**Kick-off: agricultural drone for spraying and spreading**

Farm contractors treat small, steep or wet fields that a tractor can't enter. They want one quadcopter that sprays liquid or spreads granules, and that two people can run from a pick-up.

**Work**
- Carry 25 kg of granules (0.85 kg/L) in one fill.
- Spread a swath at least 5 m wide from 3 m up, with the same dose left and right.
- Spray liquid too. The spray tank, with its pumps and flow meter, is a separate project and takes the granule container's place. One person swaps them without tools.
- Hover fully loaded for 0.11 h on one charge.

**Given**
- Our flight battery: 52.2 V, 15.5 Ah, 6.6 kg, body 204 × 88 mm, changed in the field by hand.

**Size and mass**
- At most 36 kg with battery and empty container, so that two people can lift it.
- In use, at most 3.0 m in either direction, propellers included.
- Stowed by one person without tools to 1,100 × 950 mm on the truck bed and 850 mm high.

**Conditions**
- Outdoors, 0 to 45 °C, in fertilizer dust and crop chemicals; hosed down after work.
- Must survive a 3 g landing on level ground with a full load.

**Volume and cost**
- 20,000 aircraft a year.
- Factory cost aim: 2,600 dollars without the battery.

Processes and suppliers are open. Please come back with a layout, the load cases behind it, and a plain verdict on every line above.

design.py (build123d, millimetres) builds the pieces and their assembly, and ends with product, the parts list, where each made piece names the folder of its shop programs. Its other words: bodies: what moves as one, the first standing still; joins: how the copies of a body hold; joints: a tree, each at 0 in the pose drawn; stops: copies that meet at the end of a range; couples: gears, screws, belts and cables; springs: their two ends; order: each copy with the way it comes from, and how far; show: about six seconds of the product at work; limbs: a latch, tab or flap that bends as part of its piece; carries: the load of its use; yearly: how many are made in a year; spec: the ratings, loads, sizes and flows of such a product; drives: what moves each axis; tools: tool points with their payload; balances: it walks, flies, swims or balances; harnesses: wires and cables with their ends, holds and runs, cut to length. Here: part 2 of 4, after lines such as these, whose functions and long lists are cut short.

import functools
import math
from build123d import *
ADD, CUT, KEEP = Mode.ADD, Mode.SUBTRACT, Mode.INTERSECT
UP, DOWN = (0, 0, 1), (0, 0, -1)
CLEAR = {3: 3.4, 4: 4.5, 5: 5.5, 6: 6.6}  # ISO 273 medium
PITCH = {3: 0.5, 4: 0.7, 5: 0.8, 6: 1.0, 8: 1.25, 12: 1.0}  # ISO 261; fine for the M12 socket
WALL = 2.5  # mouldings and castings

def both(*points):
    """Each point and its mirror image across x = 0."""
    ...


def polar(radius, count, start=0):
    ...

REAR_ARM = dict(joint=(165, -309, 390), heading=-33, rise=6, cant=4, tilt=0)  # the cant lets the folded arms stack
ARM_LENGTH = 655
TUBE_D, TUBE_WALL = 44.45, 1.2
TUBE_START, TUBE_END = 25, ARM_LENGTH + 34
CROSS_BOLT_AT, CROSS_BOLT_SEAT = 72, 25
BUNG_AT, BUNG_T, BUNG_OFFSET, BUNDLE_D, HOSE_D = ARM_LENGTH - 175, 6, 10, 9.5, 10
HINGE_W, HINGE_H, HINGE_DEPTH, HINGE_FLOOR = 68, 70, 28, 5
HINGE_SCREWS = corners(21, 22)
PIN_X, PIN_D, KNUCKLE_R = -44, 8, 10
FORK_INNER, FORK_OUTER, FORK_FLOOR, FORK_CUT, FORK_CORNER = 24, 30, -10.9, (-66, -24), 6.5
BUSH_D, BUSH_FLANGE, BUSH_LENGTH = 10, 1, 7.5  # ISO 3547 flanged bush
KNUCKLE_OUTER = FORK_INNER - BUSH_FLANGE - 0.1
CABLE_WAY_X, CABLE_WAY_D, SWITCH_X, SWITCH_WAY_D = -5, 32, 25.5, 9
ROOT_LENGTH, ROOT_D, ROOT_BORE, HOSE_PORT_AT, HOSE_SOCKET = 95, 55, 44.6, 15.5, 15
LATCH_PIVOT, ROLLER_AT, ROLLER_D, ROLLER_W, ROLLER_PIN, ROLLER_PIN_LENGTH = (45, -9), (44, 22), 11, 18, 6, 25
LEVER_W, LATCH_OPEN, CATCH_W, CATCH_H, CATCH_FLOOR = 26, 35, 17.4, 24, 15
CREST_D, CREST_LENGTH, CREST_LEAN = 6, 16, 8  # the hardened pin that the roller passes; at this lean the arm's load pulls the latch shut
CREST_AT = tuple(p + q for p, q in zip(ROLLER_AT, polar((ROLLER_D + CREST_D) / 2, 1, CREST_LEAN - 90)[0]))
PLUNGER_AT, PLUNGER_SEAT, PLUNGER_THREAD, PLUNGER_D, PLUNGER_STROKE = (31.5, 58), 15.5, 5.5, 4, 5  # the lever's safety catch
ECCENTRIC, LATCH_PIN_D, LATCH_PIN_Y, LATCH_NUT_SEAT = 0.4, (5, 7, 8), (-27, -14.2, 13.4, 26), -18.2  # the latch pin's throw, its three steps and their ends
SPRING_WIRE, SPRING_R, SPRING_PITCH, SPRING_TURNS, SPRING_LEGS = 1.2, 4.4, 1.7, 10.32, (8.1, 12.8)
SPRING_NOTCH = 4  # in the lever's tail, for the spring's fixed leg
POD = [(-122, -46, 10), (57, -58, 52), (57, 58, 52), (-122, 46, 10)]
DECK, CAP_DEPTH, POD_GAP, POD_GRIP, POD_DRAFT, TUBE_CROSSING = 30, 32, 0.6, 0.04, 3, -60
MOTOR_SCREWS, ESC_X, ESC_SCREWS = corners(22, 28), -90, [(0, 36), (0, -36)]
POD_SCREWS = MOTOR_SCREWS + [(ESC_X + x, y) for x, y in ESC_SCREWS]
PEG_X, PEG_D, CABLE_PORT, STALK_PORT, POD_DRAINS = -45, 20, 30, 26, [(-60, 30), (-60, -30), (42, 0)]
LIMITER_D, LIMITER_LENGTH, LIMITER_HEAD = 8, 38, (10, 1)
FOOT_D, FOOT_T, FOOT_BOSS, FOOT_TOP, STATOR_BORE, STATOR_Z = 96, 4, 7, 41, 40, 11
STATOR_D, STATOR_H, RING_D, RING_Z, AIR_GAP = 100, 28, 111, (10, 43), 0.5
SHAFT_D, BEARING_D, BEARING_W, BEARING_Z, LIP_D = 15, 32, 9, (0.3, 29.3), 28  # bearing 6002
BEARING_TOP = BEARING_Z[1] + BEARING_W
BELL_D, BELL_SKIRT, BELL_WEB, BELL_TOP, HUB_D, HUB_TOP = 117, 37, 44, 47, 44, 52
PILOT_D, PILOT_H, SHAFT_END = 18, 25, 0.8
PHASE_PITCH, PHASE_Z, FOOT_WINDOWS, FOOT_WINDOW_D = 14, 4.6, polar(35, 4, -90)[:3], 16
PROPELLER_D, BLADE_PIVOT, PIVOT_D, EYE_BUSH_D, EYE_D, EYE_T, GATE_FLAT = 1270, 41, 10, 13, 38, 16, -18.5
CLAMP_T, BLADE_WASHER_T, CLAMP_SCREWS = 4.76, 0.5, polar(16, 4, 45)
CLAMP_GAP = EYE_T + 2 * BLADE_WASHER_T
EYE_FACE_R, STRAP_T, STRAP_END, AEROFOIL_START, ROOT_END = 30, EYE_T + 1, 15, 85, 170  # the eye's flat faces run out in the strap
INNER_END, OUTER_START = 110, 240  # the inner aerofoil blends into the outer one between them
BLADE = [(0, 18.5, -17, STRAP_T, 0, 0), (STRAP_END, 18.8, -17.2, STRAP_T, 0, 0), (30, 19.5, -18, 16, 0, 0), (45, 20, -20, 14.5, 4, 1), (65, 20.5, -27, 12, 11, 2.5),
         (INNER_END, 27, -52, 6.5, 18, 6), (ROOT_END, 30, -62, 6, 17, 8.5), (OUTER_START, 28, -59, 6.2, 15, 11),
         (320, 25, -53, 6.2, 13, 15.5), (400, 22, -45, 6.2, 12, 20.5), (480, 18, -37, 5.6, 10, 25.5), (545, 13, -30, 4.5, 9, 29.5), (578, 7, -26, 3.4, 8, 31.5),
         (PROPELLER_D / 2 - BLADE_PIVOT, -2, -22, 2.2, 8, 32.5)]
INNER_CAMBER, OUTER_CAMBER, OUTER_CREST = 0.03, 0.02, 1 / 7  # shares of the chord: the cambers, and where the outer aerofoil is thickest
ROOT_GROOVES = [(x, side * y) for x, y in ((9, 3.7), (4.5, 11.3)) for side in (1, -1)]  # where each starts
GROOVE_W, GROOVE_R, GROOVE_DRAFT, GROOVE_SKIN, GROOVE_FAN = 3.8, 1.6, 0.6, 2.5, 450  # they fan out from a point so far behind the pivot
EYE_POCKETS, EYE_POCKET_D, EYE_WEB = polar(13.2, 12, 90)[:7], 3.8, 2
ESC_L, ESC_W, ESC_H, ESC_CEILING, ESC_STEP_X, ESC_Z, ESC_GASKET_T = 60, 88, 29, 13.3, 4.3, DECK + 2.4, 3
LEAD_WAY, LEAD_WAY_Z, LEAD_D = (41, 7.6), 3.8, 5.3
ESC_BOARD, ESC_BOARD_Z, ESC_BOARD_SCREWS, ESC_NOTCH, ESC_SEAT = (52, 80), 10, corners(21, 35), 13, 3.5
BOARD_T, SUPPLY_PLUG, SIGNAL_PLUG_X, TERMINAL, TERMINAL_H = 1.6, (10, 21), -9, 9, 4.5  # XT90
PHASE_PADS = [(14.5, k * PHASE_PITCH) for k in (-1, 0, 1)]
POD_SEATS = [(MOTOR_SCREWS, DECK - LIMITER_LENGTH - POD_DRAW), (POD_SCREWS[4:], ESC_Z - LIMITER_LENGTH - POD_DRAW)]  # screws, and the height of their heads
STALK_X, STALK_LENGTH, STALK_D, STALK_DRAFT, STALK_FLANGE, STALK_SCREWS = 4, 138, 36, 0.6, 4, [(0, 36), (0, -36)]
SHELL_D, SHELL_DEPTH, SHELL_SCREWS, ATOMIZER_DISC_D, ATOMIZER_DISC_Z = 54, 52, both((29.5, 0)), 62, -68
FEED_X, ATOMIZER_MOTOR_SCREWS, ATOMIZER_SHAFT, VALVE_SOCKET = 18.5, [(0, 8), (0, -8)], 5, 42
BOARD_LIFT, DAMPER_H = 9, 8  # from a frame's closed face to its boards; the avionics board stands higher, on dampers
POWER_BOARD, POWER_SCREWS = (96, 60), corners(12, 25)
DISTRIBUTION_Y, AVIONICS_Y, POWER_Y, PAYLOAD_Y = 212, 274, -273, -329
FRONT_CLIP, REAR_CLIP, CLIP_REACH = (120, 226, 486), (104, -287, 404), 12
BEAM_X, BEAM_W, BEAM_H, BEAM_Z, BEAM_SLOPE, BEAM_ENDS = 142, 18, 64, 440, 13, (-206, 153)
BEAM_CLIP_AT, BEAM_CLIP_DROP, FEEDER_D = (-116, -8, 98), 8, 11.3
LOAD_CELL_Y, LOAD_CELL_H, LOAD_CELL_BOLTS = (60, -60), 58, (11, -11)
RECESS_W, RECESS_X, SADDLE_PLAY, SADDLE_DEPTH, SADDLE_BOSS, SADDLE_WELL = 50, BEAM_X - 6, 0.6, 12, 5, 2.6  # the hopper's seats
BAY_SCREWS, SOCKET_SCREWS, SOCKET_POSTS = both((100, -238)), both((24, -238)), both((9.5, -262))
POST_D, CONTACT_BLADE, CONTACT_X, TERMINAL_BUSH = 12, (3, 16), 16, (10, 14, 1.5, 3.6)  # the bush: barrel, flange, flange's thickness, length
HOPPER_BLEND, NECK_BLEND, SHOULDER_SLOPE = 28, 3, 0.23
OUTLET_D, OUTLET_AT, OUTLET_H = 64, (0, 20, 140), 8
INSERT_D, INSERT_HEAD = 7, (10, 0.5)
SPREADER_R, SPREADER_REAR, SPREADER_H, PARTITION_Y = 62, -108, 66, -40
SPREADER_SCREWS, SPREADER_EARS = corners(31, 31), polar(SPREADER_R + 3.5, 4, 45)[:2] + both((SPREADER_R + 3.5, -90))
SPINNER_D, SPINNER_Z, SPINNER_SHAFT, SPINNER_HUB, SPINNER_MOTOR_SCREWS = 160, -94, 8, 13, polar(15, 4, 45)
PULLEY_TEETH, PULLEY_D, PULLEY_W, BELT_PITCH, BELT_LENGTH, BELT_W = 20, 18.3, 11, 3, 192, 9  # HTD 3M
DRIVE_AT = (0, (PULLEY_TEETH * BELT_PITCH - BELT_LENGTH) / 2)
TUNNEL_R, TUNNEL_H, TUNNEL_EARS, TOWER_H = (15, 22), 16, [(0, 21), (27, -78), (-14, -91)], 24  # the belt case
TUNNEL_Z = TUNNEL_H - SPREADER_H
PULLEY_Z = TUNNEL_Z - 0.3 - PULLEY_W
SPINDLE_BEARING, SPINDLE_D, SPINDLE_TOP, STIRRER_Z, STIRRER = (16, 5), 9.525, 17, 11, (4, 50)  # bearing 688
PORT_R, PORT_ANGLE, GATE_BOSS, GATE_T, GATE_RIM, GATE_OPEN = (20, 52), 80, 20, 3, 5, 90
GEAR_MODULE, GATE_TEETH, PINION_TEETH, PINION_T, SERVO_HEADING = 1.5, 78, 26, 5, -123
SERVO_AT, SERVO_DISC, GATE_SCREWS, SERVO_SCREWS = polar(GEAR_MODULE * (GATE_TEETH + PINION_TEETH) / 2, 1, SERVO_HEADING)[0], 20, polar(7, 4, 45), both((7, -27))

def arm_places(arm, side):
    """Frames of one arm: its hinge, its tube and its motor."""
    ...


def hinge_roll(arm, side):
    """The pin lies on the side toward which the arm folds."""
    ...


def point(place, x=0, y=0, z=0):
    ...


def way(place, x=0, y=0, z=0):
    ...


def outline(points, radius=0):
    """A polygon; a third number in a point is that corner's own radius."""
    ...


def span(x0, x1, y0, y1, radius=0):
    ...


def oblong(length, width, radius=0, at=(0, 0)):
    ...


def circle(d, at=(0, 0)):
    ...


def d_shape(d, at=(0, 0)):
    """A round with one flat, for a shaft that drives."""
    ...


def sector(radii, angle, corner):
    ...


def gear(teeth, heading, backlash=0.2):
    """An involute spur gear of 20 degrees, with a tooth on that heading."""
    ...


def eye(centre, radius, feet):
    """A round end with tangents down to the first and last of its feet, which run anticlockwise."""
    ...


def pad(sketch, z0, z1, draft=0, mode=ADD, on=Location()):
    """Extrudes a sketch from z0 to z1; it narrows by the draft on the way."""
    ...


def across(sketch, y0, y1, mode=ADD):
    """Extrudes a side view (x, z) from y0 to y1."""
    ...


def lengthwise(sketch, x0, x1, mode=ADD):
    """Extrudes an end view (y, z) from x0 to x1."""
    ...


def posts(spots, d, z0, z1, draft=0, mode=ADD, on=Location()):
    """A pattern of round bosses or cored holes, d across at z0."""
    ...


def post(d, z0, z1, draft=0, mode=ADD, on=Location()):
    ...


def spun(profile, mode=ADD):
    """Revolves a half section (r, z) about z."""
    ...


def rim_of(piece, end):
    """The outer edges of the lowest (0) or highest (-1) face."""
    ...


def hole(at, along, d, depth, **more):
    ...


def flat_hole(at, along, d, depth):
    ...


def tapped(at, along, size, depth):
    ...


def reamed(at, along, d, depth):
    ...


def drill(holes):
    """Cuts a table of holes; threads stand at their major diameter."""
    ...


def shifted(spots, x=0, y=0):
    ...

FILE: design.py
def make_lid_latch():
    """A turn button that rides up onto the lid's rim."""
    with BuildPart() as latch:
        pad(span(-6.5, 6.5, -14, 14, 5), 3.5, 1.5)
        pad(span(-6.5, 6.5, -14, 14, 5), 1.5, 0, 62)
        pad(span(-1.2, 1.2, -13, -6, 1), 3.5, 11, 1)
        post(4.3, 0, 3.5, -1, CUT)
    return latch.part


def spreader_plan(by=0):
    r = SPREADER_R - by
    face = eye((0, 0), r, [(-r, SPREADER_REAR + by), (r, SPREADER_REAR + by)])
    return face.fillet_2d(12 - by, face.vertices().group_by(Axis.Y)[0])


def tunnel_plan(by=0):
    """The belt case's outline, round the spindle and the motor."""
    small, large = (r - by for r in TUNNEL_R)
    lean = math.degrees(math.asin((small - large) / DRIVE_AT[1]))
    front, rear = [polar(small, 1, a)[0] for a in (lean, 90, 180 - lean)], shifted([polar(large, 1, a)[0] for a in (180 - lean, 270, lean)], *DRIVE_AT)
    return Face(Wire([Edge.make_three_point_arc(*front), Edge.make_line(front[2], rear[0]), Edge.make_three_point_arc(*rear), Edge.make_line(rear[2], front[0])]))


SPREADER_GLAND = Pos(38, SPREADER_REAR, -SPREADER_H) * Rot(88, 0, 0) * Pos(0, 40, 0)  # on the rear wall
GLAND_HOLE = hole(point(SPREADER_GLAND), way(SPREADER_GLAND, z=-1), 12, WALL + 1)


def make_spreader_head(moulded=False):
    """The granules' chamber under the outlet, and behind a partition the room of both drives."""
    with BuildPart() as head:
        pad(spreader_plan(), -SPREADER_H, 0, 2)
        fillet(rim_of(head, -1), 5)
        posts(SPREADER_EARS, 9, -SPREADER_H, 12 - SPREADER_H, 1)
        with BuildPart(mode=CUT) as room:
            pad(spreader_plan(WALL), -SPREADER_H, -WALL, 2)
            fillet(rim_of(room, -1), 5 - WALL)
            pad(oblong(3 * SPREADER_R, 3.6, 0, (0, PARTITION_Y)), 0, -SPREADER_H, 1, CUT)
        pad(tunnel_plan(-1), -SPREADER_H, TUNNEL_Z + WALL + 0.2, 0.6, CUT)
        post(OUTLET_D + 2 * NECK_BLEND, 0, -WALL, 40, CUT)
        posts(SPREADER_EARS, 3.4, -SPREADER_H, 12 - SPREADER_H, 0.5, CUT)
        posts(SPREADER_SCREWS, CLEAR[4], 0, -WALL, -1, CUT)
        posts(SPREADER_SCREWS, INSERT_HEAD[0] + 0.6, -INSERT_HEAD[1], 0, -10, CUT)
        if not moulded:
            drill([GLAND_HOLE])
    return head.part


def make_spreader_floor():
    """Two ports, half a turn apart round the disc's axis, feed both sides of the swath alike; the disc turns clockwise."""
    with BuildPart() as floor:
        pad(spreader_plan(0.5), 0, -WALL, 2)
        posts(SPREADER_EARS, 10, 0, -WALL, 2)
        pad(spreader_plan(WALL + 0.3), 0, 2.5, 4)  # locating lip
        pad(spreader_plan(WALL + 2), 2.5, 0, 2, CUT)
        pad(oblong(3 * SPREADER_R, 2.4, 0, (0, PARTITION_Y)), 2.5, 0, 2, CUT)
        posts(TUNNEL_EARS, 6.6, TUNNEL_H, 0, -0.6)
        posts(TUNNEL_EARS, 2.4, TUNNEL_H, 1, 0.5, CUT)
        post(GATE_BOSS, -WALL - 6.5, -1, -0.5)
        post(SPINNER_HUB + 1, 0, -WALL - 6.5, -1, CUT)
        for heading in (0, 180):
            pad(sector(PORT_R, PORT_ANGLE, 4), 0, -WALL, 3, CUT, Rot(0, 0, heading))
        posts([SERVO_AT], SERVO_DISC + 1, 0, -WALL, -1, CUT)
        posts(shifted(SERVO_SCREWS, *SERVO_AT), CLEAR[3], 0, -WALL, -1, CUT)
        posts(SPREADER_EARS, CLEAR[4], 0, -WALL, -1, CUT)
    return floor.part


def belt_case_holes():
    d, width = SPINDLE_BEARING
    return [flat_hole((0, 0, z), along, d - 0.05, width) for z, along in ((0, UP), (TOWER_H, DOWN))]


def make_belt_case(moulded=False):
    """Roofs the belt over, and carries the motor and the spindle's bearings; z from its ceiling."""
    d, width = SPINDLE_BEARING
    with BuildPart() as case:
        pad(tunnel_plan(-0.5), 0, WALL, 2)
        posts(TUNNEL_EARS, 17, 0, WALL, 2)
        pad(tunnel_plan(), 0, -TUNNEL_H, 1)
        pad(tunnel_plan(WALL - 0.2), -TUNNEL_H, 0, 1, CUT)
        post(d + 5, TOWER_H, 1, -1)
        post(d - 2, 0, TOWER_H, 0.6, CUT)
        posts([DRIVE_AT], 12.2, WALL, 0, -1, CUT)
        posts(shifted(SPINNER_MOTOR_SCREWS, *DRIVE_AT) + TUNNEL_EARS, CLEAR[3], WALL, 0, -1, CUT)
        if not moulded:
            drill(belt_case_holes())
    return case.part


SPINDLE_END, SPINDLE_SEAT, SPINDLE_FLAT = SPINNER_Z + 3, SPINNER_SHAFT - 0.03, 0.4 * SPINNER_SHAFT
SPINDLE = [(SPINDLE_SEAT / 2 - 0.5, SPINDLE_END), (SPINDLE_SEAT / 2, SPINDLE_END + 0.5), (SPINDLE_SEAT / 2, TUNNEL_Z + TOWER_H), (SPINDLE_D / 2, TUNNEL_Z + TOWER_H), (SPINDLE_D / 2, SPINDLE_TOP)]
SPINDLE_THREAD, STIRRER_HOLE = tapped((0, 0, SPINDLE_END), UP, 4, 9), hole((SPINDLE_D / 2, 0, STIRRER_Z), (-1, 0, 0), STIRRER[0], SPINDLE_D + 1)


def make_spreader_spindle():
    """Its flat drives the disc from the pulley; its head carries the stirrer in the hopper's outlet."""
    with BuildPart() as spindle:
        spun([(0, SPINDLE_END), *SPINDLE, (0, SPINDLE_TOP)])
        pad(span(SPINDLE_FLAT, SPINDLE_D, -SPINDLE_D, SPINDLE_D), SPINDLE_END, TUNNEL_Z, mode=CUT)
        drill([SPINDLE_THREAD, STIRRER_HOLE])
    return spindle.part


def make_spreader_gate():
    """A toothed shutter that turns under the floor and opens both ports alike; z from its upper face."""
    with BuildPart() as gate:
        pad(gear(GATE_TEETH, SERVO_HEADING), 0, -GATE_RIM)
        post(2 * PORT_R[1] + 3, -GATE_RIM, -GATE_T, 5, CUT)
        post(GATE_BOSS + 0.3, 0, -GATE_T, mode=CUT)
        for heading in (GATE_OPEN, GATE_OPEN + 180):
            pad(sector(PORT_R, PORT_ANGLE, 4), -GATE_T, 0, 3, CUT, Rot(0, 0, heading))
    return gate.part


def make_gate_pinion():
    """On the servo's output disc; z from its upper face."""
    with BuildPart() as pinion:
        pad(gear(PINION_TEETH, SERVO_HEADING + 180 + 180 / PINION_TEETH), 0, -PINION_T)
        post(28, -PINION_T, -GATE_T, 5, CUT)
        posts(GATE_SCREWS, 3.2, 0, -GATE_T, -1, CUT)
    return pinion.part


def make_spreader_disc():
    hub = PULLEY_Z - 0.2 - SPINNER_Z
    with BuildPart() as disc:
        post(SPINNER_D, 0, 3, 2)
        for k in range(6):  # vanes
            pad(span(5.5, SPINNER_D / 2 - 2, -1.3, 1.3, 0.8), 3, 17, 1, on=Rot(0, 0, 60 * k + 30))
        post(SPINNER_HUB, hub, 3, -0.6)
        pad(d_shape(SPINNER_SHAFT + 0.6), hub, 3, 0.5, CUT)
        post(CLEAR[4], 3, 0, -1, CUT)
    return disc.part


# ---------------------------------------------------------------- arm hinge

def lugs(side_view, end_view):
    """A pair of cast lugs: the side view (x, z) within the drafted end view (y, z), and its mirror image."""
    for hand in (1, -1):
        with BuildPart() as lug:
            across(side_view, -HINGE_H, HINGE_H)
            lengthwise(outline([(hand * y, z) for y, z in end_view]), -HINGE_W, HINGE_W, KEEP)
        add(lug.part)


def hinge_base_holes():
    x, z, (small, _, large) = LATCH_PIVOT[0] + ECCENTRIC, LATCH_PIVOT[1], LATCH_PIN_D
    return ([flat_hole((PIN_X, s * (FORK_OUTER + 2), 0), (0, -s, 0), 15, 2) for s in (1, -1)]
            + [reamed((PIN_X, FORK_OUTER, 0), (0, -1, 0), PIN_D, 2 * FORK_OUTER + 2), reamed((x, 20, z), (0, -1, 0), large, 9),
               flat_hole((x, 20, z), (0, -1, 0), large - 0.1, 20 - LATCH_PIN_Y[1]), reamed((x, 20, z), (0, -1, 0), small + 0.03, 42),
               flat_hole((x, -20, z), (0, 1, 0), 11, 20 + LATCH_NUT_SEAT), tapped((SWITCH_X, 0, -HINGE_DEPTH), UP, 5, HINGE_FLOOR + 2)])


def make_hinge_base(cast=False):
    floor, stock = HINGE_FLOOR - HINGE_DEPTH, 0.5
    with BuildPart() as base:
        pad(span(PIN_X - 13, LATCH_PIVOT[0] + 11, -HINGE_H / 2 - 1, HINGE_H / 2 + 1, 6), -HINGE_DEPTH, floor, 3)
        pad(oblong(HINGE_W, HINGE_H, 9), floor, 0, 1.5)
        lugs(eye((PIN_X, 0), KNUCKLE_R, [(PIN_X - 11.5, floor), (PIN_X + 15, floor)]), [(FORK_INNER - 1.3, floor), (FORK_OUTER + 1.3, floor), (FORK_OUTER + 0.3, 11), (FORK_INNER - 0.3, 11)])
        pad(span(PIN_X - 10.5, PIN_X - 5, -FORK_INNER - 2, FORK_INNER + 2), floor, FORK_FLOOR + stock, 2)  # the folded arm's stop
        lugs(eye(LATCH_PIVOT, 8, [(HINGE_W / 2 - 3, -3), (HINGE_W / 2 - 3, floor), (LATCH_PIVOT[0] + 9, floor)]), [(LEVER_W / 2 + 0.3, floor), (19, floor), (18.3, 0), (LEVER_W / 2 + 1, 0)])
        pad(oblong(HINGE_W - 7, HINGE_H - 7, 6), 0, floor, 2, CUT)
        posts([(CABLE_WAY_X, 0)], CABLE_WAY_D, -HINGE_DEPTH, floor, -15, CUT)
        posts(HINGE_SCREWS, CLEAR[6], floor, -HINGE_DEPTH, -4, CUT)
        if not cast:
            pad(span(*FORK_CUT, -FORK_INNER, FORK_INNER, FORK_CORNER), KNUCKLE_R + 1, FORK_FLOOR, mode=CUT)
            drill(hinge_base_holes())
    return base.part


def arm_root_holes(hand):
    """The port in the underside takes the hose plug of a rear arm, and drains a front one."""
    return ([flat_hole((PIN_X, s * (KNUCKLE_OUTER + 2), 0), (0, -s, 0), 17, 2) for s in (1, -1)]
            + [flat_hole((0, s * (CROSS_BOLT_SEAT + 2), CROSS_BOLT_AT), (0, -s, 0), 13, 2) for s in (1, -1)]
            + [reamed((PIN_X, KNUCKLE_OUTER, 0), (0, -1, 0), BUSH_D, 2 * KNUCKLE_OUTER + 2), hole((0, CROSS_BOLT_SEAT, CROSS_BOLT_AT), (0, -1, 0), 5.2, 2 * CROSS_BOLT_SEAT + 1),
               flat_hole((0, -hand * (ROOT_D / 2 + 1), HOSE_PORT_AT), (0, hand, 0), 16, 12), flat_hole((SWITCH_X, 0, 0), UP, 5.1, 2),
               reamed((CREST_AT[0], CATCH_W / 2, CREST_AT[1]), (0, -1, 0), CREST_D - 0.02, CATCH_W + 2), hole((PLUNGER_AT[0], CATCH_W / 2, PLUNGER_AT[1]), (0, -1, 0), 5.2, 8)])


def make_arm_root(hand, cast=False):
    x, y, stop = ROLLER_AT[0], CATCH_W / 2, ROLLER_AT[0] - ROLLER_D / 2
    with BuildPart() as root:
        pad(span(ROOT_D / 2 - 4, x + 8.5, -y, y, 2), 0, CATCH_H, 1)  # the catch
        pad(outline([(ROOT_D / 2 - 5, 2.6), (stop - 0.1, 2.6), (stop - 0.1, 5), (stop - 3.2, y - 0.6), (ROOT_D / 2 - 5, y - 0.6)]), CATCH_H - 1, PLUNGER_AT[1] + 6, 0.6)  # its bevel lifts the plunger
        pad(oblong(HINGE_W - 1.2, HINGE_H - 1.2, 8.4), 0, 5, 3)
        post(ROOT_D, 1, ROOT_LENGTH, 1.2)
        lugs(eye((PIN_X, 0), KNUCKLE_R, [(PIN_X + KNUCKLE_R + 0.5, 0), (-8, 0), (-8, 80), (-14, 80)]),
             [(KNUCKLE_OUTER - 6.2, -11), (KNUCKLE_OUTER + 0.3, -11), (KNUCKLE_OUTER + 0.7, 0), (KNUCKLE_OUTER - 2, 80), (KNUCKLE_OUTER - 5, 80), (KNUCKLE_OUTER - 6.6, 0)])
        for s in (1, -1):  # ribs on the latch side
            with BuildPart():
                pad(span(11, 15.5, s * 15, s * 36), 1, 62, 1)
                lengthwise(outline([(s * 16, 1), (s * 33.5, 1), (s * 20, 62), (s * 16, 62)]), 0, 20, KEEP)
        post(ROOT_BORE - 0.8, ROOT_LENGTH, 0, 1, CUT)
        pad(span(x - 15.5, x + 5.8, -5.4, 5.4, 1), 0, CATCH_H - 3.5, 1.5, CUT)
        posts([(-17.5, s * 18.5) for s in (1, -1)], 4, 0, 12, 2, CUT)  # cored where the lugs meet the socket
        if not cast:
            spun([(0, TUBE_START), (ROOT_BORE / 2, TUBE_START), (ROOT_BORE / 2, ROOT_LENGTH - 0.8), (ROOT_BORE / 2 + 0.8, ROOT_LENGTH), (0, ROOT_LENGTH)], CUT)
            pad(span(stop, x + 10, -10, 10), CATCH_FLOOR, CATCH_H, mode=CUT)
            drill(arm_root_holes(hand))
    return root.part


LEVER_ROLLER, LEVER_PLUNGER = ((z - LATCH_PIVOT[1], x - LATCH_PIVOT[0]) for x, z in (ROLLER_AT, PLUNGER_AT))


def latch_lever_holes():
    (x, z), (u, w) = LEVER_ROLLER, LEVER_PLUNGER
    return ([flat_hole((x, s * LEVER_W / 2, z), (0, -s, 0), 12, (LEVER_W - ROLLER_PIN_LENGTH) / 2) for s in (1, -1)]
            + [reamed((0, LEVER_W / 2, 0), (0, -1, 0), LATCH_PIN_D[1], LEVER_W + 2), reamed((x, LEVER_W / 2, z), (0, -1, 0), ROLLER_PIN, LEVER_W + 2),
               flat_hole((u, -PLUNGER_SEAT - 1, w), (0, 1, 0), 13, 1), tapped((u, -PLUNGER_SEAT, w), (0, 1, 0), 8, PLUNGER_THREAD + 3)])


def make_latch_lever(cast=False):
    """About its pivot: x along the handle, z away from the arm."""
    with BuildPart() as lever:
        for wall, mode in ((0, ADD), (WALL, CUT)):
            with BuildPart(mode=mode):
                half = LEVER_W / 2 - 1.2 * wall
                pad(outline([(-10 + 0.6 * wall, -half, 2), (88 - wall, -half, 9 - wall), (88 - wall, half, 9 - wall), (-10 + 0.6 * wall, half, 2)]), -6.5, 12, 2)
                across(outline([(-12, -7), (90, -7), (90, -1 - wall), (40, 11 - wall, 40), (-12, 11 - wall)]), -LEVER_W, LEVER_W, KEEP)
        pad(span(-12, 0, -half, half), -6.5, SPRING_NOTCH - 6.5, 2, CUT)
        x, z = LEVER_PLUNGER
        ear = span(x - 9, x + 9, -PLUNGER_SEAT - 0.5, PLUNGER_THREAD - PLUNGER_SEAT)
        pad(ear, -6.5, -3, 2)
        with BuildPart():  # the plunger's ear
            pad(ear, -6.5, z - 7, 1.5)
            across(eye((x, z), 6.6, [(x + 9, -6.5), (x - 9, -6.5)]), -LEVER_W, 0, KEEP)
        if not cast:
            drill(latch_lever_holes())
    return lever.part


def bushing(bore, d, length, edge=0.3):
    """Half section of a plain ring with broken outer edges."""
    return [(bore / 2, 0), (d / 2 - edge, 0), (d / 2, edge), (d / 2, length - edge), (d / 2 - edge, length), (bore / 2, length)]


def make_latch_roller():
    with BuildPart() as roller:
        spun(bushing(ROLLER_PIN, ROLLER_D, ROLLER_W))
    return roller.part


LATCH_PIN_PLAY = 0.04
TOMMY_HOLE = hole((0, LATCH_PIN_D[2] / 2, LATCH_PIN_Y[3] - 4), (0, -1, 0), 3, LATCH_PIN_D[2] + 1)


def make_latch_pin():
    """The lever's eccentric pivot: turned with a tommy bar until the latch shuts without play, then locked by its nut."""
    (small, middle, large), (tip, shoulder, neck, end) = LATCH_PIN_D, LATCH_PIN_Y
    with BuildPart() as pin:
        post(small, tip, shoulder)
        posts([(-ECCENTRIC, 0)], middle - LATCH_PIN_PLAY, shoulder, neck)
        post(large - LATCH_PIN_PLAY, neck, end)
        chamfer(rim_of(pin, 0), 0.5)
        drill([TOMMY_HOLE])
    return pin.part


def spring_path():
    coil = Edge.make_helix(SPRING_PITCH, SPRING_PITCH * SPRING_TURNS, SPRING_R)
    first, last = (Vector(*tuple(coil % t)[:2]).normalized() * leg for t, leg in enumerate(SPRING_LEGS))
    return [Edge.make_line(coil @ 0 - first, coil @ 0), coil, Edge.make_line(coil @ 1, coil @ 1 + last)]


def make_latch_spring():
    """Holds the lever shut."""
    path = spring_path()
    with BuildPart() as spring:
        with BuildSketch(Plane(path[0] @ 0, z_dir=path[0] % 0)):
            Circle(SPRING_WIRE / 2)
        sweep(path=Wire(path))
    return spring.part


def arm_tube_holes(arm, side):
    bolt, r = Rot(0, 0, hinge_roll(arm, side)), TUBE_D / 2
    _, tube, motor = arm_places(arm, side)
    peg = tube.inverse() * motor
    holes = [hole(point(bolt, 0, r, CROSS_BOLT_AT), way(bolt, y=-1), 5.2, TUBE_D + 1), flat_hole(point(peg, ESC_X, 0, r + 4), way(peg, z=-1), CABLE_PORT, 15),
             flat_hole(point(peg, PEG_X, 0, -r - 2), way(peg, z=1), PEG_D, 8)]
    return holes + [flat_hole((0, -r, ARM_LENGTH + STALK_X), (0, 1, 0), STALK_PORT, 8)] * (arm is REAR_ARM)


def make_arm_tube(arm, side):
    with BuildPart() as tube:
        post(TUBE_D, TUBE_START, TUBE_END)
        post(TUBE_D - 2 * TUBE_WALL, TUBE_START, TUBE_END, mode=CUT)
        drill(arm_tube_holes(arm, side))
    return tube.part


def make_cable_bung():
    """Grips the cable and the hose inside an arm."""
    with BuildPart() as bung:
        post(TUBE_D - 2 * TUBE_WALL + 1, 0, BUNG_T)
        posts([(BUNG_OFFSET, 0)], BUNDLE_D, 0, BUNG_T, mode=CUT)
        posts([(-BUNG_OFFSET, 0)], HOSE_D, 0, BUNG_T, mode=CUT)
    return bung.part


# ---------------------------------------------------------------- motor base and speed controller

def pod_shell(rim, end, blend):
    """One half of the mount that is clamped round the tube's end: a shell with a cross rib at each pair of screws."""
    with BuildPart() as shell:
        pad(outline(POD), rim, end, POD_DRAFT)
        fillet(rim_of(shell, -(end > 0)), blend)
        with BuildPart(mode=CUT) as room:
            pad(outline([(x - math.copysign(WALL, x), y - math.copysign(WALL, y), r - WALL) for x, y, r in POD]), rim, end - math.copysign(WALL, end), POD_DRAFT)
            fillet(rim_of(room, -(end > 0)), max(blend - WALL, 1))
            for x in sorted({x for x, _ in POD_SCREWS}):
                pad(oblong(2.6, 130, 0, (x, 0)), end, rim, 0.6, CUT)
    return shell.part


def cradle(up, tilt):
    """Cuts the tube's seat, open toward the parting."""
    r, axis = TUBE_D / 2 - POD_GRIP, Pos(TUBE_CROSSING, 0, 0) * Rot(0, tilt, 0) * Plane.YZ.location
    pad(eye((0, 0), r, [(-up * (r + 0.6), -up * 15), (up * (r + 0.6), -up * 15)]), POD[0][0] - TUBE_CROSSING - 5, TUBE_END - ARM_LENGTH - TUBE_CROSSING + 2, mode=CUT, on=axis)

def make_motor_base(arm):
    with BuildPart() as base:
        add(pod_shell(0, DECK, 1.5))
        posts(POD_SCREWS, LIMITER_D + 4.5, 0, DECK - 1, -0.6)
        cradle(1, arm["tilt"])
        posts(FOOT_WINDOWS, FOOT_WINDOW_D - 0.1, DECK, DECK + WALL, 2)  # spigots that locate the motor and take its torque
        posts(FOOT_WINDOWS, FOOT_WINDOW_D - 5, DECK + WALL, DECK - WALL, -2, CUT)
        posts([(ESC_X, 0)], CABLE_PORT - 0.2, DECK - 1, 15, 0.6)  # a spout keeps the cable off the tube's edge
        posts(POD_SCREWS, LIMITER_D + 0.1, DECK, 0, -0.5, CUT)
        post(LIP_D - 1, DECK, DECK - WALL, -2, CUT)
        posts([(ESC_X, 0)], CABLE_PORT - 4, DECK, 15, 0.6, CUT)
    return base.part


def make_motor_cap(arm):
    head, flange = LIMITER_HEAD
    with BuildPart() as cap:
        add(pod_shell(-POD_GAP, -CAP_DEPTH, 7))
        for spots, z in POD_SEATS:
            posts(spots, head + 4.6, z + flange + 3, 1 - CAP_DEPTH, -0.6)
            posts(spots, LIMITER_D + 4.5, -POD_GAP, z, -1)
        cradle(-1, arm["tilt"])
        posts([(PEG_X, 0)], PEG_D, 1 - CAP_DEPTH, -18, 0.6)  # keys the mount to the tube
        posts([(PEG_X, 0)], PEG_D - 2 * WALL, -CAP_DEPTH, -18 - WALL, 1, CUT)
        for spots, z in POD_SEATS:
            posts(spots, head + 0.4, z + flange, -CAP_DEPTH, -0.6, CUT)
            posts(spots, LIMITER_D + 0.1, z + flange, -POD_GAP, -1, CUT)
        posts(POD_DRAINS, 6, WALL - CAP_DEPTH, -CAP_DEPTH, -2, CUT)
        if arm is REAR_ARM:
            posts(shifted(STALK_SCREWS, STALK_X), 8.5, 12 - CAP_DEPTH, 1 - CAP_DEPTH, -1)
            posts(shifted(STALK_SCREWS, STALK_X), 3.4, -CAP_DEPTH, 12 - CAP_DEPTH, 0.5, CUT)
            posts([(STALK_X, 0)], STALK_PORT - 0.4, 1 - CAP_DEPTH, -16, 1)
            posts([(STALK_X, 0)], STALK_PORT - 3.4, -CAP_DEPTH, -16, 1, CUT)
    return cap.part


def controller_case_holes():
    return [tapped((*p, 0), UP, 5, 13) for p in ESC_SCREWS] + [tapped((*p, ESC_BOARD_Z + BOARD_T), UP, 3, 4.2) for p in ESC_BOARD_SCREWS]


def lead_way(more=0):
    """The notch that the motor's leads leave the controller by."""
    half, height = LEAD_WAY[0] / 2 + more / 2, LEAD_WAY[1] + more
    return outline([(-half, 0), (half, 0), (half - 2, height, 2), (2 - half, height, 2)])


def make_controller_case(cast=False):
    """Finned over the transistors, raised over the capacitors."""
    x, y, wall = ESC_L / 2, ESC_W / 2, 2.2
    with BuildPart() as case:
        pad(oblong(ESC_L, ESC_W, 8), 0, ESC_H, 3)
        fillet(rim_of(case, -1), 3)
        for k in range(-4, 4):
            pad(span(ESC_STEP_X + WALL, x + 5, 7 * k + 1.1, 7 * k + 5.9, 1.5), ESC_H, ESC_CEILING + wall, 3, CUT)
        with BuildPart(mode=CUT):
            pad(oblong(ESC_L - 2 * wall, ESC_W - 2 * wall, 8 - wall), 0, ESC_CEILING, 3)
            pad(span(wall + 1 - x, ESC_STEP_X, -30, 30, 3), ESC_CEILING, ESC_H - wall, 3)
            for u, v in ESC_SCREWS:
                pad(oblong(11.5, 20, 5.5, (u, v * 1.12)), ESC_CEILING, 0, 3, CUT)
            for u, v in ESC_BOARD_SCREWS:
                pad(oblong(4 * ESC_SEAT, 4 * ESC_SEAT, ESC_SEAT - 0.1, (u + math.copysign(ESC_SEAT, u), v + math.copysign(ESC_SEAT, v))), ESC_CEILING, ESC_BOARD_Z + BOARD_T, 3, CUT)
        for s in (1, -1):  # the shoulders over the screws
            pad(span(-x - 5, x + 5, s * 32, s * (y + 5)), ESC_H, ESC_CEILING + 6, 5, CUT)
        lengthwise(lead_way(), x - 4, x + 1, CUT)
        posts(ESC_SCREWS, 3.9, 0, 10, 3, CUT)
        if not cast:
            drill(controller_case_holes())
    return case.part


def make_lead_seal():
    """Squeezed into the case's notch, it grips the motor's leads."""
    with BuildPart() as seal:
        pad(lead_way(0.9), 0, 3)
        posts([(y, LEAD_WAY_Z) for _, y in PHASE_PADS], LEAD_D, 0, 3, mode=CUT)
    return seal.part


def make_controller_gasket():
    """Closes the whole case, and grips the supply's plug and the signal wires."""
    with BuildPart() as gasket:
        pad(oblong(ESC_L, ESC_W + 1, 8), 0, ESC_GASKET_T)
        pad(oblong(*SUPPLY_PLUG, 1), 0, ESC_GASKET_T, mode=CUT)
        posts([(SIGNAL_PLUG_X, 0)], 3.5, 0, ESC_GASKET_T, mode=CUT)
        posts(ESC_SCREWS, LIMITER_D + 0.2, 0, ESC_GASKET_T, mode=CUT)
    return gasket.part


def make_board(size, screws):
    with BuildPart() as board:
        pad(oblong(*size, 4), 0, BOARD_T)
        posts(screws, 3.2, 0, BOARD_T, mode=CUT)
    return board.part


def make_controller_board():
    with BuildPart() as board:
        add(make_board(ESC_BOARD, ESC_BOARD_SCREWS))
        for x, y in ESC_SCREWS:
            pad(oblong(ESC_NOTCH, 2 * ESC_NOTCH, 5, (x, y + math.copysign(ESC_NOTCH / 2, y))), 0, BOARD_T, mode=CUT)
    return board.part


POWER_POSTS = [(x, POWER_Y - y) for x, y in SOCKET_POSTS]


def make_power_board():
    with BuildPart() as board:
        add(make_board(POWER_BOARD, POWER_SCREWS))
        posts(POWER_POSTS, TERMINAL_BUSH[0] + 0.2, 0, BOARD_T, mode=CUT)
    return board.part


# ---------------------------------------------------------------- motor and propeller

def motor_foot_holes():
    return [tapped((*p, 0), UP, 5, FOOT_BOSS + 2) for p in MOTOR_SCREWS]


# Turned contours (r, z), each from its open end
FOOT_SEAT = [(STATOR_BORE / 2 - 0.8, FOOT_TOP), (STATOR_BORE / 2, FOOT_TOP - 0.8), (STATOR_BORE / 2, STATOR_Z), (STATOR_BORE / 2 + 4, STATOR_Z)]
FOOT_BORE = [(BEARING_D / 2 + 0.5, 0), (BEARING_D / 2 - 0.01, 0.5), (BEARING_D / 2 - 0.01, BEARING_TOP), (LIP_D / 2, BEARING_TOP), (LIP_D / 2, FOOT_TOP + 1)]  # 32 N7
BELL_SEAT = [(RING_D / 2 + 0.5, BELL_SKIRT), (RING_D / 2, BELL_SKIRT + 0.5), (RING_D / 2, RING_Z[1]), (RING_D / 2 - 5, RING_Z[1])]
BELL_BORE = [(SHAFT_D / 2 + 0.3, BEARING_TOP), (SHAFT_D / 2 + 0.02, BEARING_TOP + 0.3), (SHAFT_D / 2 + 0.02, HUB_TOP + 1)]
SHAFT_SEAT = SHAFT_D + 0.01  # 15 m5, ground
SHAFT = [(SHAFT_D / 2 - 0.5, SHAFT_END), (SHAFT_SEAT / 2, SHAFT_END + 1), (SHAFT_SEAT / 2, HUB_TOP), (PILOT_D / 2, HUB_TOP), (PILOT_D / 2, HUB_TOP + PILOT_H - 0.8), (PILOT_D / 2 - 0.8, HUB_TOP + PILOT_H)]
STOCK = 0.5  # left on castings where they are cut


def make_motor_foot(cast=False):
    r = FOOT_D / 2
    with BuildPart() as foot:
        spun([(BEARING_D / 2 - 0.3, -STOCK), (r, -STOCK), (r - 0.2, FOOT_T), (23, FOOT_T, 1.5), (22.7, STATOR_Z + STOCK), (STATOR_BORE / 2 + 0.9, STATOR_Z + STOCK),
              (STATOR_BORE / 2 + 0.3, FOOT_TOP), (LIP_D / 2 - 0.6, FOOT_TOP), (LIP_D / 2 - 0.3, BEARING_TOP - STOCK), (BEARING_D / 2 - 1.3, BEARING_TOP - STOCK)])
        posts(MOTOR_SCREWS, 11, FOOT_T, FOOT_BOSS, 4)
        posts(FOOT_WINDOWS, FOOT_WINDOW_D, -STOCK, FOOT_T, -5, CUT)  # cooling air
        pad(span(-r - 10, -36, -20, 20, 4), FOOT_T, -STOCK, 5, CUT)  # way for the leads
        if not cast:
            post(FOOT_D + 2, 0, -1, mode=CUT)
            spun([*FOOT_SEAT, (FOOT_SEAT[-1][0], FOOT_TOP)], CUT)
            spun([(0, 0), *FOOT_BORE, (0, FOOT_TOP + 1)], CUT)
            drill(motor_foot_holes())
    return foot.part


def motor_bell_holes():
    return [tapped((*p, HUB_TOP), DOWN, 5, 11) for p in CLAMP_SCREWS]


def make_motor_bell(cast=False):
    r, seat = BELL_D / 2, RING_D / 2
    with BuildPart() as bell:
        spun([(SHAFT_D / 2 - 0.3, BEARING_TOP - STOCK), (10, BEARING_TOP - STOCK), (10.4, BELL_WEB, 1), (seat - 4, BELL_WEB), (seat - 3.5, RING_Z[1] - STOCK), (seat - 0.7, RING_Z[1] - STOCK),
              (seat - 0.3, BELL_SKIRT), (r, BELL_SKIRT), (r - 0.3, BELL_TOP, 2), (HUB_D / 2 + 0.3, BELL_TOP, 1), (HUB_D / 2, HUB_TOP + STOCK), (SHAFT_D / 2 - 1, HUB_TOP + STOCK)])
        for k in range(10):  # vents, with a fan rib between each two
            pad(outline([(29, -4.5), (48, -9.5), (48, 9.5), (29, 4.5)], 3), BELL_TOP, BELL_WEB, 6, CUT, Rot(0, 0, 36 * k))
            pad(span(26, r - 4, -1.3, 1.3, 1), BELL_TOP, BELL_TOP + 3.5, 4, on=Rot(0, 0, 36 * k + 18))
        if not cast:
            post(HUB_D + 2, HUB_TOP, HUB_TOP + 1, mode=CUT)
            post(24, BEARING_TOP, BEARING_TOP - 1, mode=CUT)
            spun([*BELL_SEAT, (BELL_SEAT[-1][0], BELL_SKIRT)], CUT)
            spun([(0, BEARING_TOP), *BELL_BORE, (0, HUB_TOP + 1)], CUT)
            drill(motor_bell_holes())
    return bell.part


SHAFT_THREAD = tapped((0, 0, SHAFT_END), UP, 6, 12)


def make_motor_shaft():
    """Its head draws the bell down and centres the blade clamp."""
    with BuildPart() as shaft:
        spun([(0, SHAFT_END), *SHAFT, (0, HUB_TOP + PILOT_H)])
        drill([SHAFT_THREAD])
    return shaft.part


SPACER = (SHAFT_D + 0.25, 19.05, BEARING_Z[1] - BEARING_Z[0] - BEARING_W)  # bore, outside, length


def make_bearing_spacer():
    with BuildPart() as spacer:
        spun(bushing(*SPACER))
    return spacer.part


def make_clamp_plate():
    with BuildPart() as plate:
        pad(eye((BLADE_PIVOT, 0), EYE_D / 2, [(0, 26), (0, -26)]), 0, CLAMP_T)
        mirror(about=Plane.YZ)
        fillet(plate.edges().filter_by(Axis.Z).filter_by_position(Axis.X, -1, 1), 30)
        post(PILOT_D + 0.1, 0, CLAMP_T, mode=CUT)
        posts(both((BLADE_PIVOT, 0)), PIVOT_D + 0.1, 0, CLAMP_T, mode=CUT)
        posts(CLAMP_SCREWS, CLEAR[5], 0, CLAMP_T, mode=CUT)
    return plate.part


def clamp_spacer_holes():
    return [hole((*p, CLAMP_GAP), DOWN, CLEAR[5], CLAMP_GAP + 1) for p in CLAMP_SCREWS]


CLAMP_SPACER = (PILOT_D + 0.1, 41, CLAMP_GAP)  # bore, outside, length


def make_clamp_spacer():
    with BuildPart() as spacer:
        spun(bushing(*CLAMP_SPACER))
        drill(clamp_spacer_holes())
    return spacer.part


def chord_point(row, hand, share, above=0):
    """A point of a blade section, a share of the chord behind the leading edge."""
    x, lead, trail, _, pitch, rise = row
    y = lead + (trail - lead) * share
    return Vector(x, hand * y, rise + y * math.tan(math.radians(pitch)) + above)


def skin_point(row, hand, s, side):
    """On the upper (1) or lower (-1) skin; the trailing edge is 1 mm thick. The neck, which has no pitch, is a full strap that blends into a cambered four-digit aerofoil.

    Further out a thick nose and a thin tail stiffen the blade in twist and keep its weight forward, against flutter
    """
    x, lead, trail, thickness, pitch, _ = row
    blend = min(max((AEROFOIL_START - x) / (AEROFOIL_START - STRAP_END), 0), 1) ** 2
    outward = min(max((x - INNER_END) / (OUTER_START - INNER_END), 0), 1)
    camber = (lead - trail) * (INNER_CAMBER + outward * (OUTER_CAMBER - INNER_CAMBER)) * (1 - blend) * (pitch > 0)
    inner = 5 * (thickness - 0.3) * (0.2969 * s ** 0.5 - 0.126 * s - 0.3516 * s ** 2 + 0.2843 * s ** 3 - 0.1036 * s ** 4) + 0.5 * s
    outer = s ** 0.5 / 2 * (1 + (thickness / OUTER_CREST ** 0.5 - 1) * ((1 - s) / (1 - OUTER_CREST)) ** 3)
    half = inner + outward * (outer - inner)
    strap = thickness / 2 * math.tanh(7 * s ** 0.5) * (1 - 0.1 * s ** 8)
    return chord_point(row, hand, s, 4 * camber * s * (1 - s) + side * (half + blend * (strap - half)))


def blade_section(row, hand):
    """The trailing edge is crowned, for draft."""
    stations = [k / 12 for k in (-12, -11, *range(-10, 11, 2), 11, 12)]
    points = [skin_point(row, hand, t * t, math.copysign(1, t)) for t in stations]
    crown = chord_point(row, hand, 1) - Vector(0, hand * (points[-1] - points[0]).length / 10)
    return Face(Wire([Edge.make_spline(points, parameters=stations), Edge.make_three_point_arc(points[-1], crown, points[0])]))


def blade_body(hand):
    """The blade before it is cored."""
    with BuildPart() as body:
        loft([blade_section(row, hand) for row in BLADE])
        spun([(0, -EYE_T), (EYE_D / 2 - 0.4, -EYE_T), (EYE_D / 2, 0), (EYE_D / 2 - 0.4, EYE_T), (0, EYE_T)])
        for side in (1, -1):
            spun([(0, side * EYE_T / 2), (EYE_FACE_R, side * EYE_T / 2, EYE_FACE_R), (2 * EYE_FACE_R, side * EYE_T), (0, side * EYE_T)], CUT)
        across(outline([(-EYE_D, -EYE_T), (GATE_FLAT + 0.25, -EYE_T), (GATE_FLAT, 0), (GATE_FLAT + 0.25, EYE_T), (-EYE_D, EYE_T)]), -EYE_D, EYE_D, CUT)
    return body.part


def root_groove(start, ahead, hand):
    """It runs along the blade's pull; its round floor follows the upper skin and fades out in the aerofoil."""
    def below(row, side, depth):
        return row[0], skin_point(row, hand, (row[1] - ahead * (1 + row[0] / GROOVE_FAN)) / (row[1] - row[2]), side).Z - depth
    *rows, last = (row for row in BLADE if STRAP_END <= row[0] <= ROOT_END)
    floor = [*(below(row, 1, GROOVE_SKIN) for row in rows), below(last, -1, 0.5)]
    y, lean, corner = hand * ahead, EYE_T * math.tan(math.radians(GROOVE_DRAFT)), Vector(start, floor[0][1])
    rest = Wire.make_polygon([floor[-1], (ROOT_END, -EYE_T), (start - 2 * lean, -EYE_T), corner, floor[0]], close=False)
    view = Face(Wire([Edge.make_spline(floor, [(1, 0), Vector(floor[-1]) - Vector(floor[-2])]), *rest.edges()]))
    with BuildPart() as groove:
        across(view.fillet_2d(2 * GROOVE_R, [view.vertices().sort_by_distance(corner)[0]]), y - GROOVE_W, y + GROOVE_W)
        lengthwise(outline([(y + side * (GROOVE_W / 2 - up * lean), up * EYE_T) for side, up in ((-1, -1), (1, -1), (1, 1), (-1, 1))]), start - 1, ROOT_END + 1, KEEP)
        flanks = groove.faces().sort_by(SortBy.AREA)[-2:]
        fillet([e for e in flanks.edges() if e.center().Z > 1 - EYE_T and e.center().X < ROOT_END - 1], GROOVE_R)
    return groove.part.rotate(Axis((0, y, 0), UP), math.degrees(math.atan(y / GROOVE_FAN)))


def blade_cores(hand, side):
    """What is cored from above (1) or below (-1): half of the bush's seat, which grips and has no draft, and the pockets round it; from below also the grooves"""
    grooves = [root_groove(*start, hand) for start in ROOT_GROOVES if side < 0]
    with BuildPart() as cores:
        posts(EYE_POCKETS, EYE_POCKET_D, side * EYE_T / 2, side * EYE_WEB / 2, GROOVE_DRAFT)
        post(EYE_BUSH_D - 0.1, side * EYE_T / 2, 0)
    return [*cores.solids(), *grooves]


def make_blade(hand):
    """hand 1 turns anticlockwise seen from above. Neck and eye are deep, flush and ribbed below, and the blade is coned so that its pull cancels the moment of its lift.

    Blades are paired by weight and moment."""
    body, cores = blade_body(hand), blade_cores(hand, 1) + blade_cores(hand, -1)
    with BuildPart() as blade:
        add(body)
        add(cores, mode=CUT)
    return blade.part


# ---------------------------------------------------------------- atomizer

STALK_END_D = STALK_D - 2 * STALK_LENGTH * math.tan(math.radians(STALK_DRAFT))


def make_stalk():
    with BuildPart() as stalk:
        pad(oblong(42, 86, 18), STALK_LENGTH, STALK_LENGTH - STALK_FLANGE, 2)
        post(STALK_D, STALK_LENGTH, 0, STALK_DRAFT)
        fillet(stalk.edges().filter_by(GeomType.CIRCLE).filter_by(lambda e: e.is_closed).sort_by(Axis.Z)[-1], 1.5)
        for x in (7.5, -7.5):  # gussets beside the screws
            with BuildPart():
                pad(oblong(2.6, 80, 0, (x, 0)), STALK_LENGTH - 1, STALK_LENGTH - 20, 1)
                lengthwise(outline([(-41, STALK_LENGTH - 2), (-15, STALK_LENGTH - 16), (15, STALK_LENGTH - 16), (41, STALK_LENGTH - 2)]), -20, 20, KEEP)
        post(STALK_D - 2 * WALL, STALK_LENGTH, 0, STALK_DRAFT, CUT)
        posts(STALK_SCREWS, CLEAR[4], STALK_LENGTH - STALK_FLANGE, STALK_LENGTH, -1, CUT)
    return stalk.part


def make_atomizer_shell():
    r, seat = SHELL_D / 2, STALK_END_D / 2
    with BuildPart() as shell:
        posts(SHELL_SCREWS, 7, -SHELL_DEPTH, 8 - SHELL_DEPTH, 1)
        spun([(r, -SHELL_DEPTH), (r - 0.8, -4, 6), (seat + 2.5, 1.5, 2), (seat + 2.3, 12), (seat + 12 * math.tan(math.radians(STALK_DRAFT)), 12), (seat, 0), (seat - 2.4, 0),
              (seat - 2.3, -2), (seat + 2, -2), (r - 3, -5.5, 4), (r - 2.2, -SHELL_DEPTH)])
        posts(SHELL_SCREWS, 2.35, -SHELL_DEPTH, 8 - SHELL_DEPTH, 0.5, CUT)
    return shell.part


def make_atomizer_base():
    """Carries the motor, and the channel from the valve to the disc."""
    with BuildPart() as base:
        post(SHELL_D - 1, 0, -WALL, 2)
        posts(SHELL_SCREWS, 8, 0, -WALL, 2)
        post(SHELL_D - 4.7, 0, 2, 4)
        post(SHELL_D - 7.5, 2, 0, 2, CUT)
        posts([(FEED_X, 0)], 10.6, 0, 8, 1)
        posts([(FEED_X, 0)], 7, 0, 8, -0.5, CUT)
        posts([(FEED_X, 0)], 5.5, 0, -WALL, -2, CUT)
        post(8.2, 0, -WALL, -1, CUT)
        posts(ATOMIZER_MOTOR_SCREWS + SHELL_SCREWS, CLEAR[3], 0, -WALL, -1, CUT)
    return base.part


def make_atomizer_disc():
    """Two rows of teeth break up the film that the disc throws."""
    r = ATOMIZER_DISC_D / 2
    with BuildPart() as disc:
        post(ATOMIZER_DISC_D, 0, 2, 2)
        posts(polar(r - 2.2, 30) + polar(r - 6.5, 24), 2.2, 2, 7, 2)
        post(9.5, 2, 10, 1)
        pad(d_shape(ATOMIZER_SHAFT + 0.2), 10, 2, 0.5, CUT)
        post(CLEAR[3], 2, 0, -1, CUT)
    return disc.part


# ---------------------------------------------------------------- bought parts
# Each is drawn as fitted, without its threads, knurls, slot, waves, balls or inside

def make_screw(d, length, head, height, crown=0.3, shoulder=None):
    """Its origin lies under the head; shoulder is (diameter, length)."""
    step = [(d / 2, -shoulder[1]), (shoulder[0] / 2, -shoulder[1]), (shoulder[0] / 2, 0)] if shoulder else [(d / 2, 0)]
    with BuildPart() as screw:
        spun([(0, -length), (d / 2, -length), *step, (head / 2, 0), (head / 2, height, crown), (0, height)])
        pad(outline(polar(0.4 * d, 6)), height, height / 2, mode=CUT)
    return screw.part


def cap_screw(d, length):
    return make_screw(d, length, {3: 5.5, 4: 7, 5: 8.5, 6: 10}[d], d)  # ISO 4762


def button_screw(d, length):
    return make_screw(d, length, {3: 5.7, 4: 7.6, 5: 9.5, 6: 10.5}[d], 0.55 * d, 0.5 * d)  # ISO 7380


def tapping_screw(d, length):
    return make_screw(d, length, 1.9 * d, 0.83 * d, 0.4 * d)


def make_nut(d, thin=False):
    flats, height, top = {4: (7, 3.2, 5), 5: (8, 4.7, 6.2), 6: (10, 5.2, 7), 8: (13, 6.8, 9.2)}[d]  # ISO 7040
    with BuildPart() as nut:
        pad(outline(polar(flats / math.sqrt(3), 6)), 0, d / 2 if thin else height)
        if not thin:
            post(0.92 * flats, height, top, 15)
        post(d, 0, top, mode=CUT)
    return nut.part


def make_ring(bore, d, length):
    with BuildPart() as ring:
        spun([(bore / 2, 0), (d / 2, 0), (d / 2, length), (bore / 2, length)])
    return ring.part


def flanged_sleeve(bore, d, flange_d, flange_t, length):
    with BuildPart() as sleeve:
        spun([(bore / 2, 0), (flange_d / 2, 0), (flange_d / 2, flange_t), (d / 2, flange_t), (d / 2, length), (bore / 2, length)])
    return sleeve.part


def make_clinch_nut(d):
    body, height, shank = {3: (6.3, 1.5, 4.2), 4: (7.9, 2, 5.4)}[d]
    with BuildPart() as nut:
        spun([(d / 2, -0.9), (shank / 2, -0.9), (shank / 2, 0), (body / 2, 0), (body / 2, height), (d / 2, height)])
    return nut.part


def make_plunger_body():
    """z from the face that it is screwed down on."""
    with BuildPart() as body:
        pad(outline(polar(10 / math.sqrt(3), 6)), 0, 7)
        post(8, 0, -PLUNGER_THREAD)
        post(PLUNGER_D + 0.06, -PLUNGER_THREAD, 7, mode=CUT)
    return body.part


def make_plunger_pin():
    r, tip = PLUNGER_D / 2, -PLUNGER_THREAD - PLUNGER_STROKE
    with BuildPart() as pin:
        spun([(0, tip), (r, tip, 1), (r, 7), (7, 7, 1), (7, 15, 3), (0, 15)])
    return pin.part


def make_hinge_bush():
    with BuildPart() as bush:
        post(15, 0, BUSH_FLANGE)
        post(BUSH_D + 0.05, 0, BUSH_FLANGE - BUSH_LENGTH)
        post(PIN_D + 0.04, BUSH_FLANGE - BUSH_LENGTH, BUSH_FLANGE, mode=CUT)
    return bush.part


def make_arm_grommet():
    r = CABLE_WAY_D / 2
    with BuildPart() as grommet:
        spun([(r - 1.5, 1.5, 0.7), (r + 3.5, 1.5), (r + 3.5, 0), (r + 0.3, 0), (r + 0.3, -16), (r - 1.5, -16, 0.7),
              (r - 1.5, -HINGE_FLOOR - 0.5), (BUNDLE_D / 2, -HINGE_FLOOR - 0.5), (BUNDLE_D / 2, 0.5 - HINGE_FLOOR), (r - 1.5, 0.5 - HINGE_FLOOR)])
    return grommet.part


def make_stator():
    """36 wound teeth on a spoked carrier."""
    top = STATOR_Z + STATOR_H
    with BuildPart() as stator:
        post(STATOR_D, STATOR_Z, top)
        posts(polar(STATOR_D / 2, 36), 2, STATOR_Z, top, mode=CUT)
        posts(polar(28.5, 8), 11, STATOR_Z, top, mode=CUT)
        spun([(36, STATOR_Z - 3, 2), (48, STATOR_Z - 3, 2), (48, top + 3, 2), (36, top + 3, 2)])
        pad(span(-44, -38, -PHASE_PITCH - 3, PHASE_PITCH + 3, 2), 1, STATOR_Z)
        post(STATOR_BORE + 0.06, STATOR_Z, top, mode=CUT)
    return stator.part


def make_magnet_ring():
    with BuildPart() as ring:
        post(RING_D - 0.06, *RING_Z)
        post(STATOR_D + 2 * AIR_GAP, *RING_Z, mode=CUT)
    return ring.part


def make_thermal_pad():
    with BuildPart() as sheet:
        pad(span(ESC_STEP_X + 0.5, 23.5, -28, 28), ESC_CEILING, ESC_CEILING - 1)
    return sheet.part


def make_phase_terminal():
    with BuildPart() as terminal:
        pad(oblong(TERMINAL, TERMINAL), 0, TERMINAL_H)
        post(4, 0, TERMINAL_H, mode=CUT)
    return terminal.part


def make_board_damper():
    with BuildPart() as damper:
        post(8, 0, DAMPER_H)
        post(3, 0, -4.5)
        post(3, DAMPER_H, DAMPER_H - 4, mode=CUT)
    return damper.part


def make_pulley():
    r = PULLEY_D / 2
    with BuildPart() as pulley:
        spun([(0, 0), (r + 1.8, 0), (r + 1.8, 0.7), (r, 0.7), (r, PULLEY_W - 0.7), (r + 1.8, PULLEY_W - 0.7), (r + 1.8, PULLEY_W - 0.2), (5.2, PULLEY_W - 0.2), (5.2, PULLEY_W), (0, PULLEY_W)])
        pad(d_shape(SPINNER_SHAFT + 0.05), 0, PULLEY_W, mode=CUT)
    return pulley.part


def make_belt():
    with BuildPart() as belt:
        with BuildSketch():
            SlotCenterPoint((0, DRIVE_AT[1] / 2), (0, 0), PULLEY_D + 2.6)
            SlotCenterPoint((0, DRIVE_AT[1] / 2), (0, 0), PULLEY_D, mode=CUT)
        extrude(amount=BELT_W / 2, both=True)
    return belt.part


def female(size, spots, z0, z1):
    return [{"male": False, "d": size, "pitch": PITCH[size], "from": [*p, z0], "to": [*p, z1]} for p in spots]


def male(size, z0, z1):
    return [{"male": True, "d": size, "pitch": PITCH[size], "from": [0, 0, z0], "to": [0, 0, z1]}]


def make_motor_case(plan, height, pilot, shaft, screws):
    """A small motor standing on z = 0, its output pointing down."""
    with BuildPart() as case:
        pad(plan, 0, height)
        fillet(rim_of(case, -1), 1.5)
        post(pilot, 0, -2)
        post(shaft + 0.1, -2, 12, mode=CUT)
        posts(screws, 3, 0, 7, mode=CUT)
    return case.part


def make_output_shaft(d, length, flat, screw):
    with BuildPart() as shaft:
        post(d, 11.9, flat - length)
        pad(d_shape(d), flat - length, -length)
        post(screw, -length, 9 - length, mode=CUT)
    return shaft.part


def make_servo():
    with BuildPart() as case:
        pad(span(-12.4, 12.4, -33, 12.2, 2), 0, 35)
        fillet(rim_of(case, -1), 1.5)
        post(SERVO_DISC + 0.1, 0, 2.1, mode=CUT)
        post(6.1, 0, 12, mode=CUT)
        posts(SERVO_SCREWS, 3, 0, 7, mode=CUT)
    return case.part


def make_servo_output():
    with BuildPart() as disc:
        post(SERVO_DISC, -3, 2)
        post(6, 2, 11.9)
        posts(GATE_SCREWS, 3, -3, 2, mode=CUT)
        post(8, -3, -2, mode=CUT)  # over its centre screw
    return disc.part


def make_valve():
    """A push-in fitting on top grips the hose; its outlet pipe stands in the atomizer base."""
    with BuildPart() as valve:
        post(22, 24, VALVE_SOCKET)
        post(HOSE_D + 4, VALVE_SOCKET, VALVE_SOCKET + 14)
        pad(span(0, FEED_X + 3.8, -4.5, 4.5, 3), 24, 33)
        posts([(FEED_X, 0)], 6.95, 0, 25)
        post(5.5, 26, VALVE_SOCKET, mode=CUT)
        post(HOSE_D + 0.2, VALVE_SOCKET, VALVE_SOCKET + 14, mode=CUT)
        lengthwise(circle(5, (0, 28.7)), 0, FEED_X, CUT)
        posts([(FEED_X, 0)], 5.5, 0, 31.5, mode=CUT)
    return valve.part


def make_hose_plug():
    """The spray tank's pump couples to the nipple; the arm's hose is pushed into the socket."""
    with BuildPart() as plug:
        spun([(6.4, -2), (6.4, 8), (7.3, 8), (8.5, 4.5), (7.9, 4.5), (7.9, -4.4), (9.5, -4.4), (9.5, -18), (5.5, -19), (5.5, -32), (3.5, -32),
              (3.5, -HOSE_SOCKET), (HOSE_D / 2 + 0.1, -HOSE_SOCKET), (HOSE_D / 2 + 0.1, -9)])
        pad(oblong(20, 10), -3, 8, mode=CUT)
    return plug.part


def make_cable_clip():
    with BuildPart() as clip:
        lengthwise(circle(BUNDLE_D + 2.4), -4.5, 4.5)
        pad(span(-4.5, 4.5, 0, CLIP_REACH + 5), -6, -4)
        lengthwise(circle(BUNDLE_D), -4.5, 4.5, CUT)
        posts([(0, CLIP_REACH)], CLEAR[4], -6, -4, mode=CUT)
    return clip.part


def make_beam_clip():
    with BuildPart() as clip:
        across(circle(FEEDER_D + 2.6, (0, -BEAM_CLIP_DROP)), -3, 3)
        spun([(0, -1.6), (6, -1.6), (6, 0), (2.45, 0), (2.45, WALL), (2.95, WALL), (1.5, WALL + 4), (0, WALL + 4)])
        pad(oblong(1.4, 7), 0, WALL + 4, mode=CUT)
        across(circle(FEEDER_D, (0, -BEAM_CLIP_DROP)), -3, 3, CUT)
    return clip.part


def make_grommet(bore, d, sheet):
    """For a hole d across; without a bore it is a blanking plug."""
    r = d / 2
    with BuildPart() as grommet:
        spun([(bore / 2, -2), (r + 3, -2), (r + 3, 0), (r + 0.1, 0), (r + 0.1, sheet), (r + 1.2, sheet), (r - 0.5, sheet + 2), (bore / 2, sheet + 2)])
    return grommet.part


def make_hopper_insert():
    """A blind rivet nut, set from outside: its slotted body folds into four legs behind the wall."""
    (head, rim), r = INSERT_HEAD, INSERT_D / 2
    with BuildPart() as insert:
        spun([(0, rim), (head / 2, rim), (head / 2, 0), (r, 0), (r, -10), (0, -10)])
        for turn in (0, 90):
            pad(oblong(15, 4.5, 1), -WALL, -WALL - 1.4, on=Rot(0, 0, turn))
        post(4, rim, -10, mode=CUT)
    return insert.part


CELL_BUTTON = (-BEAM_W / 2, 0, LOAD_CELL_H - SADDLE_BOSS)
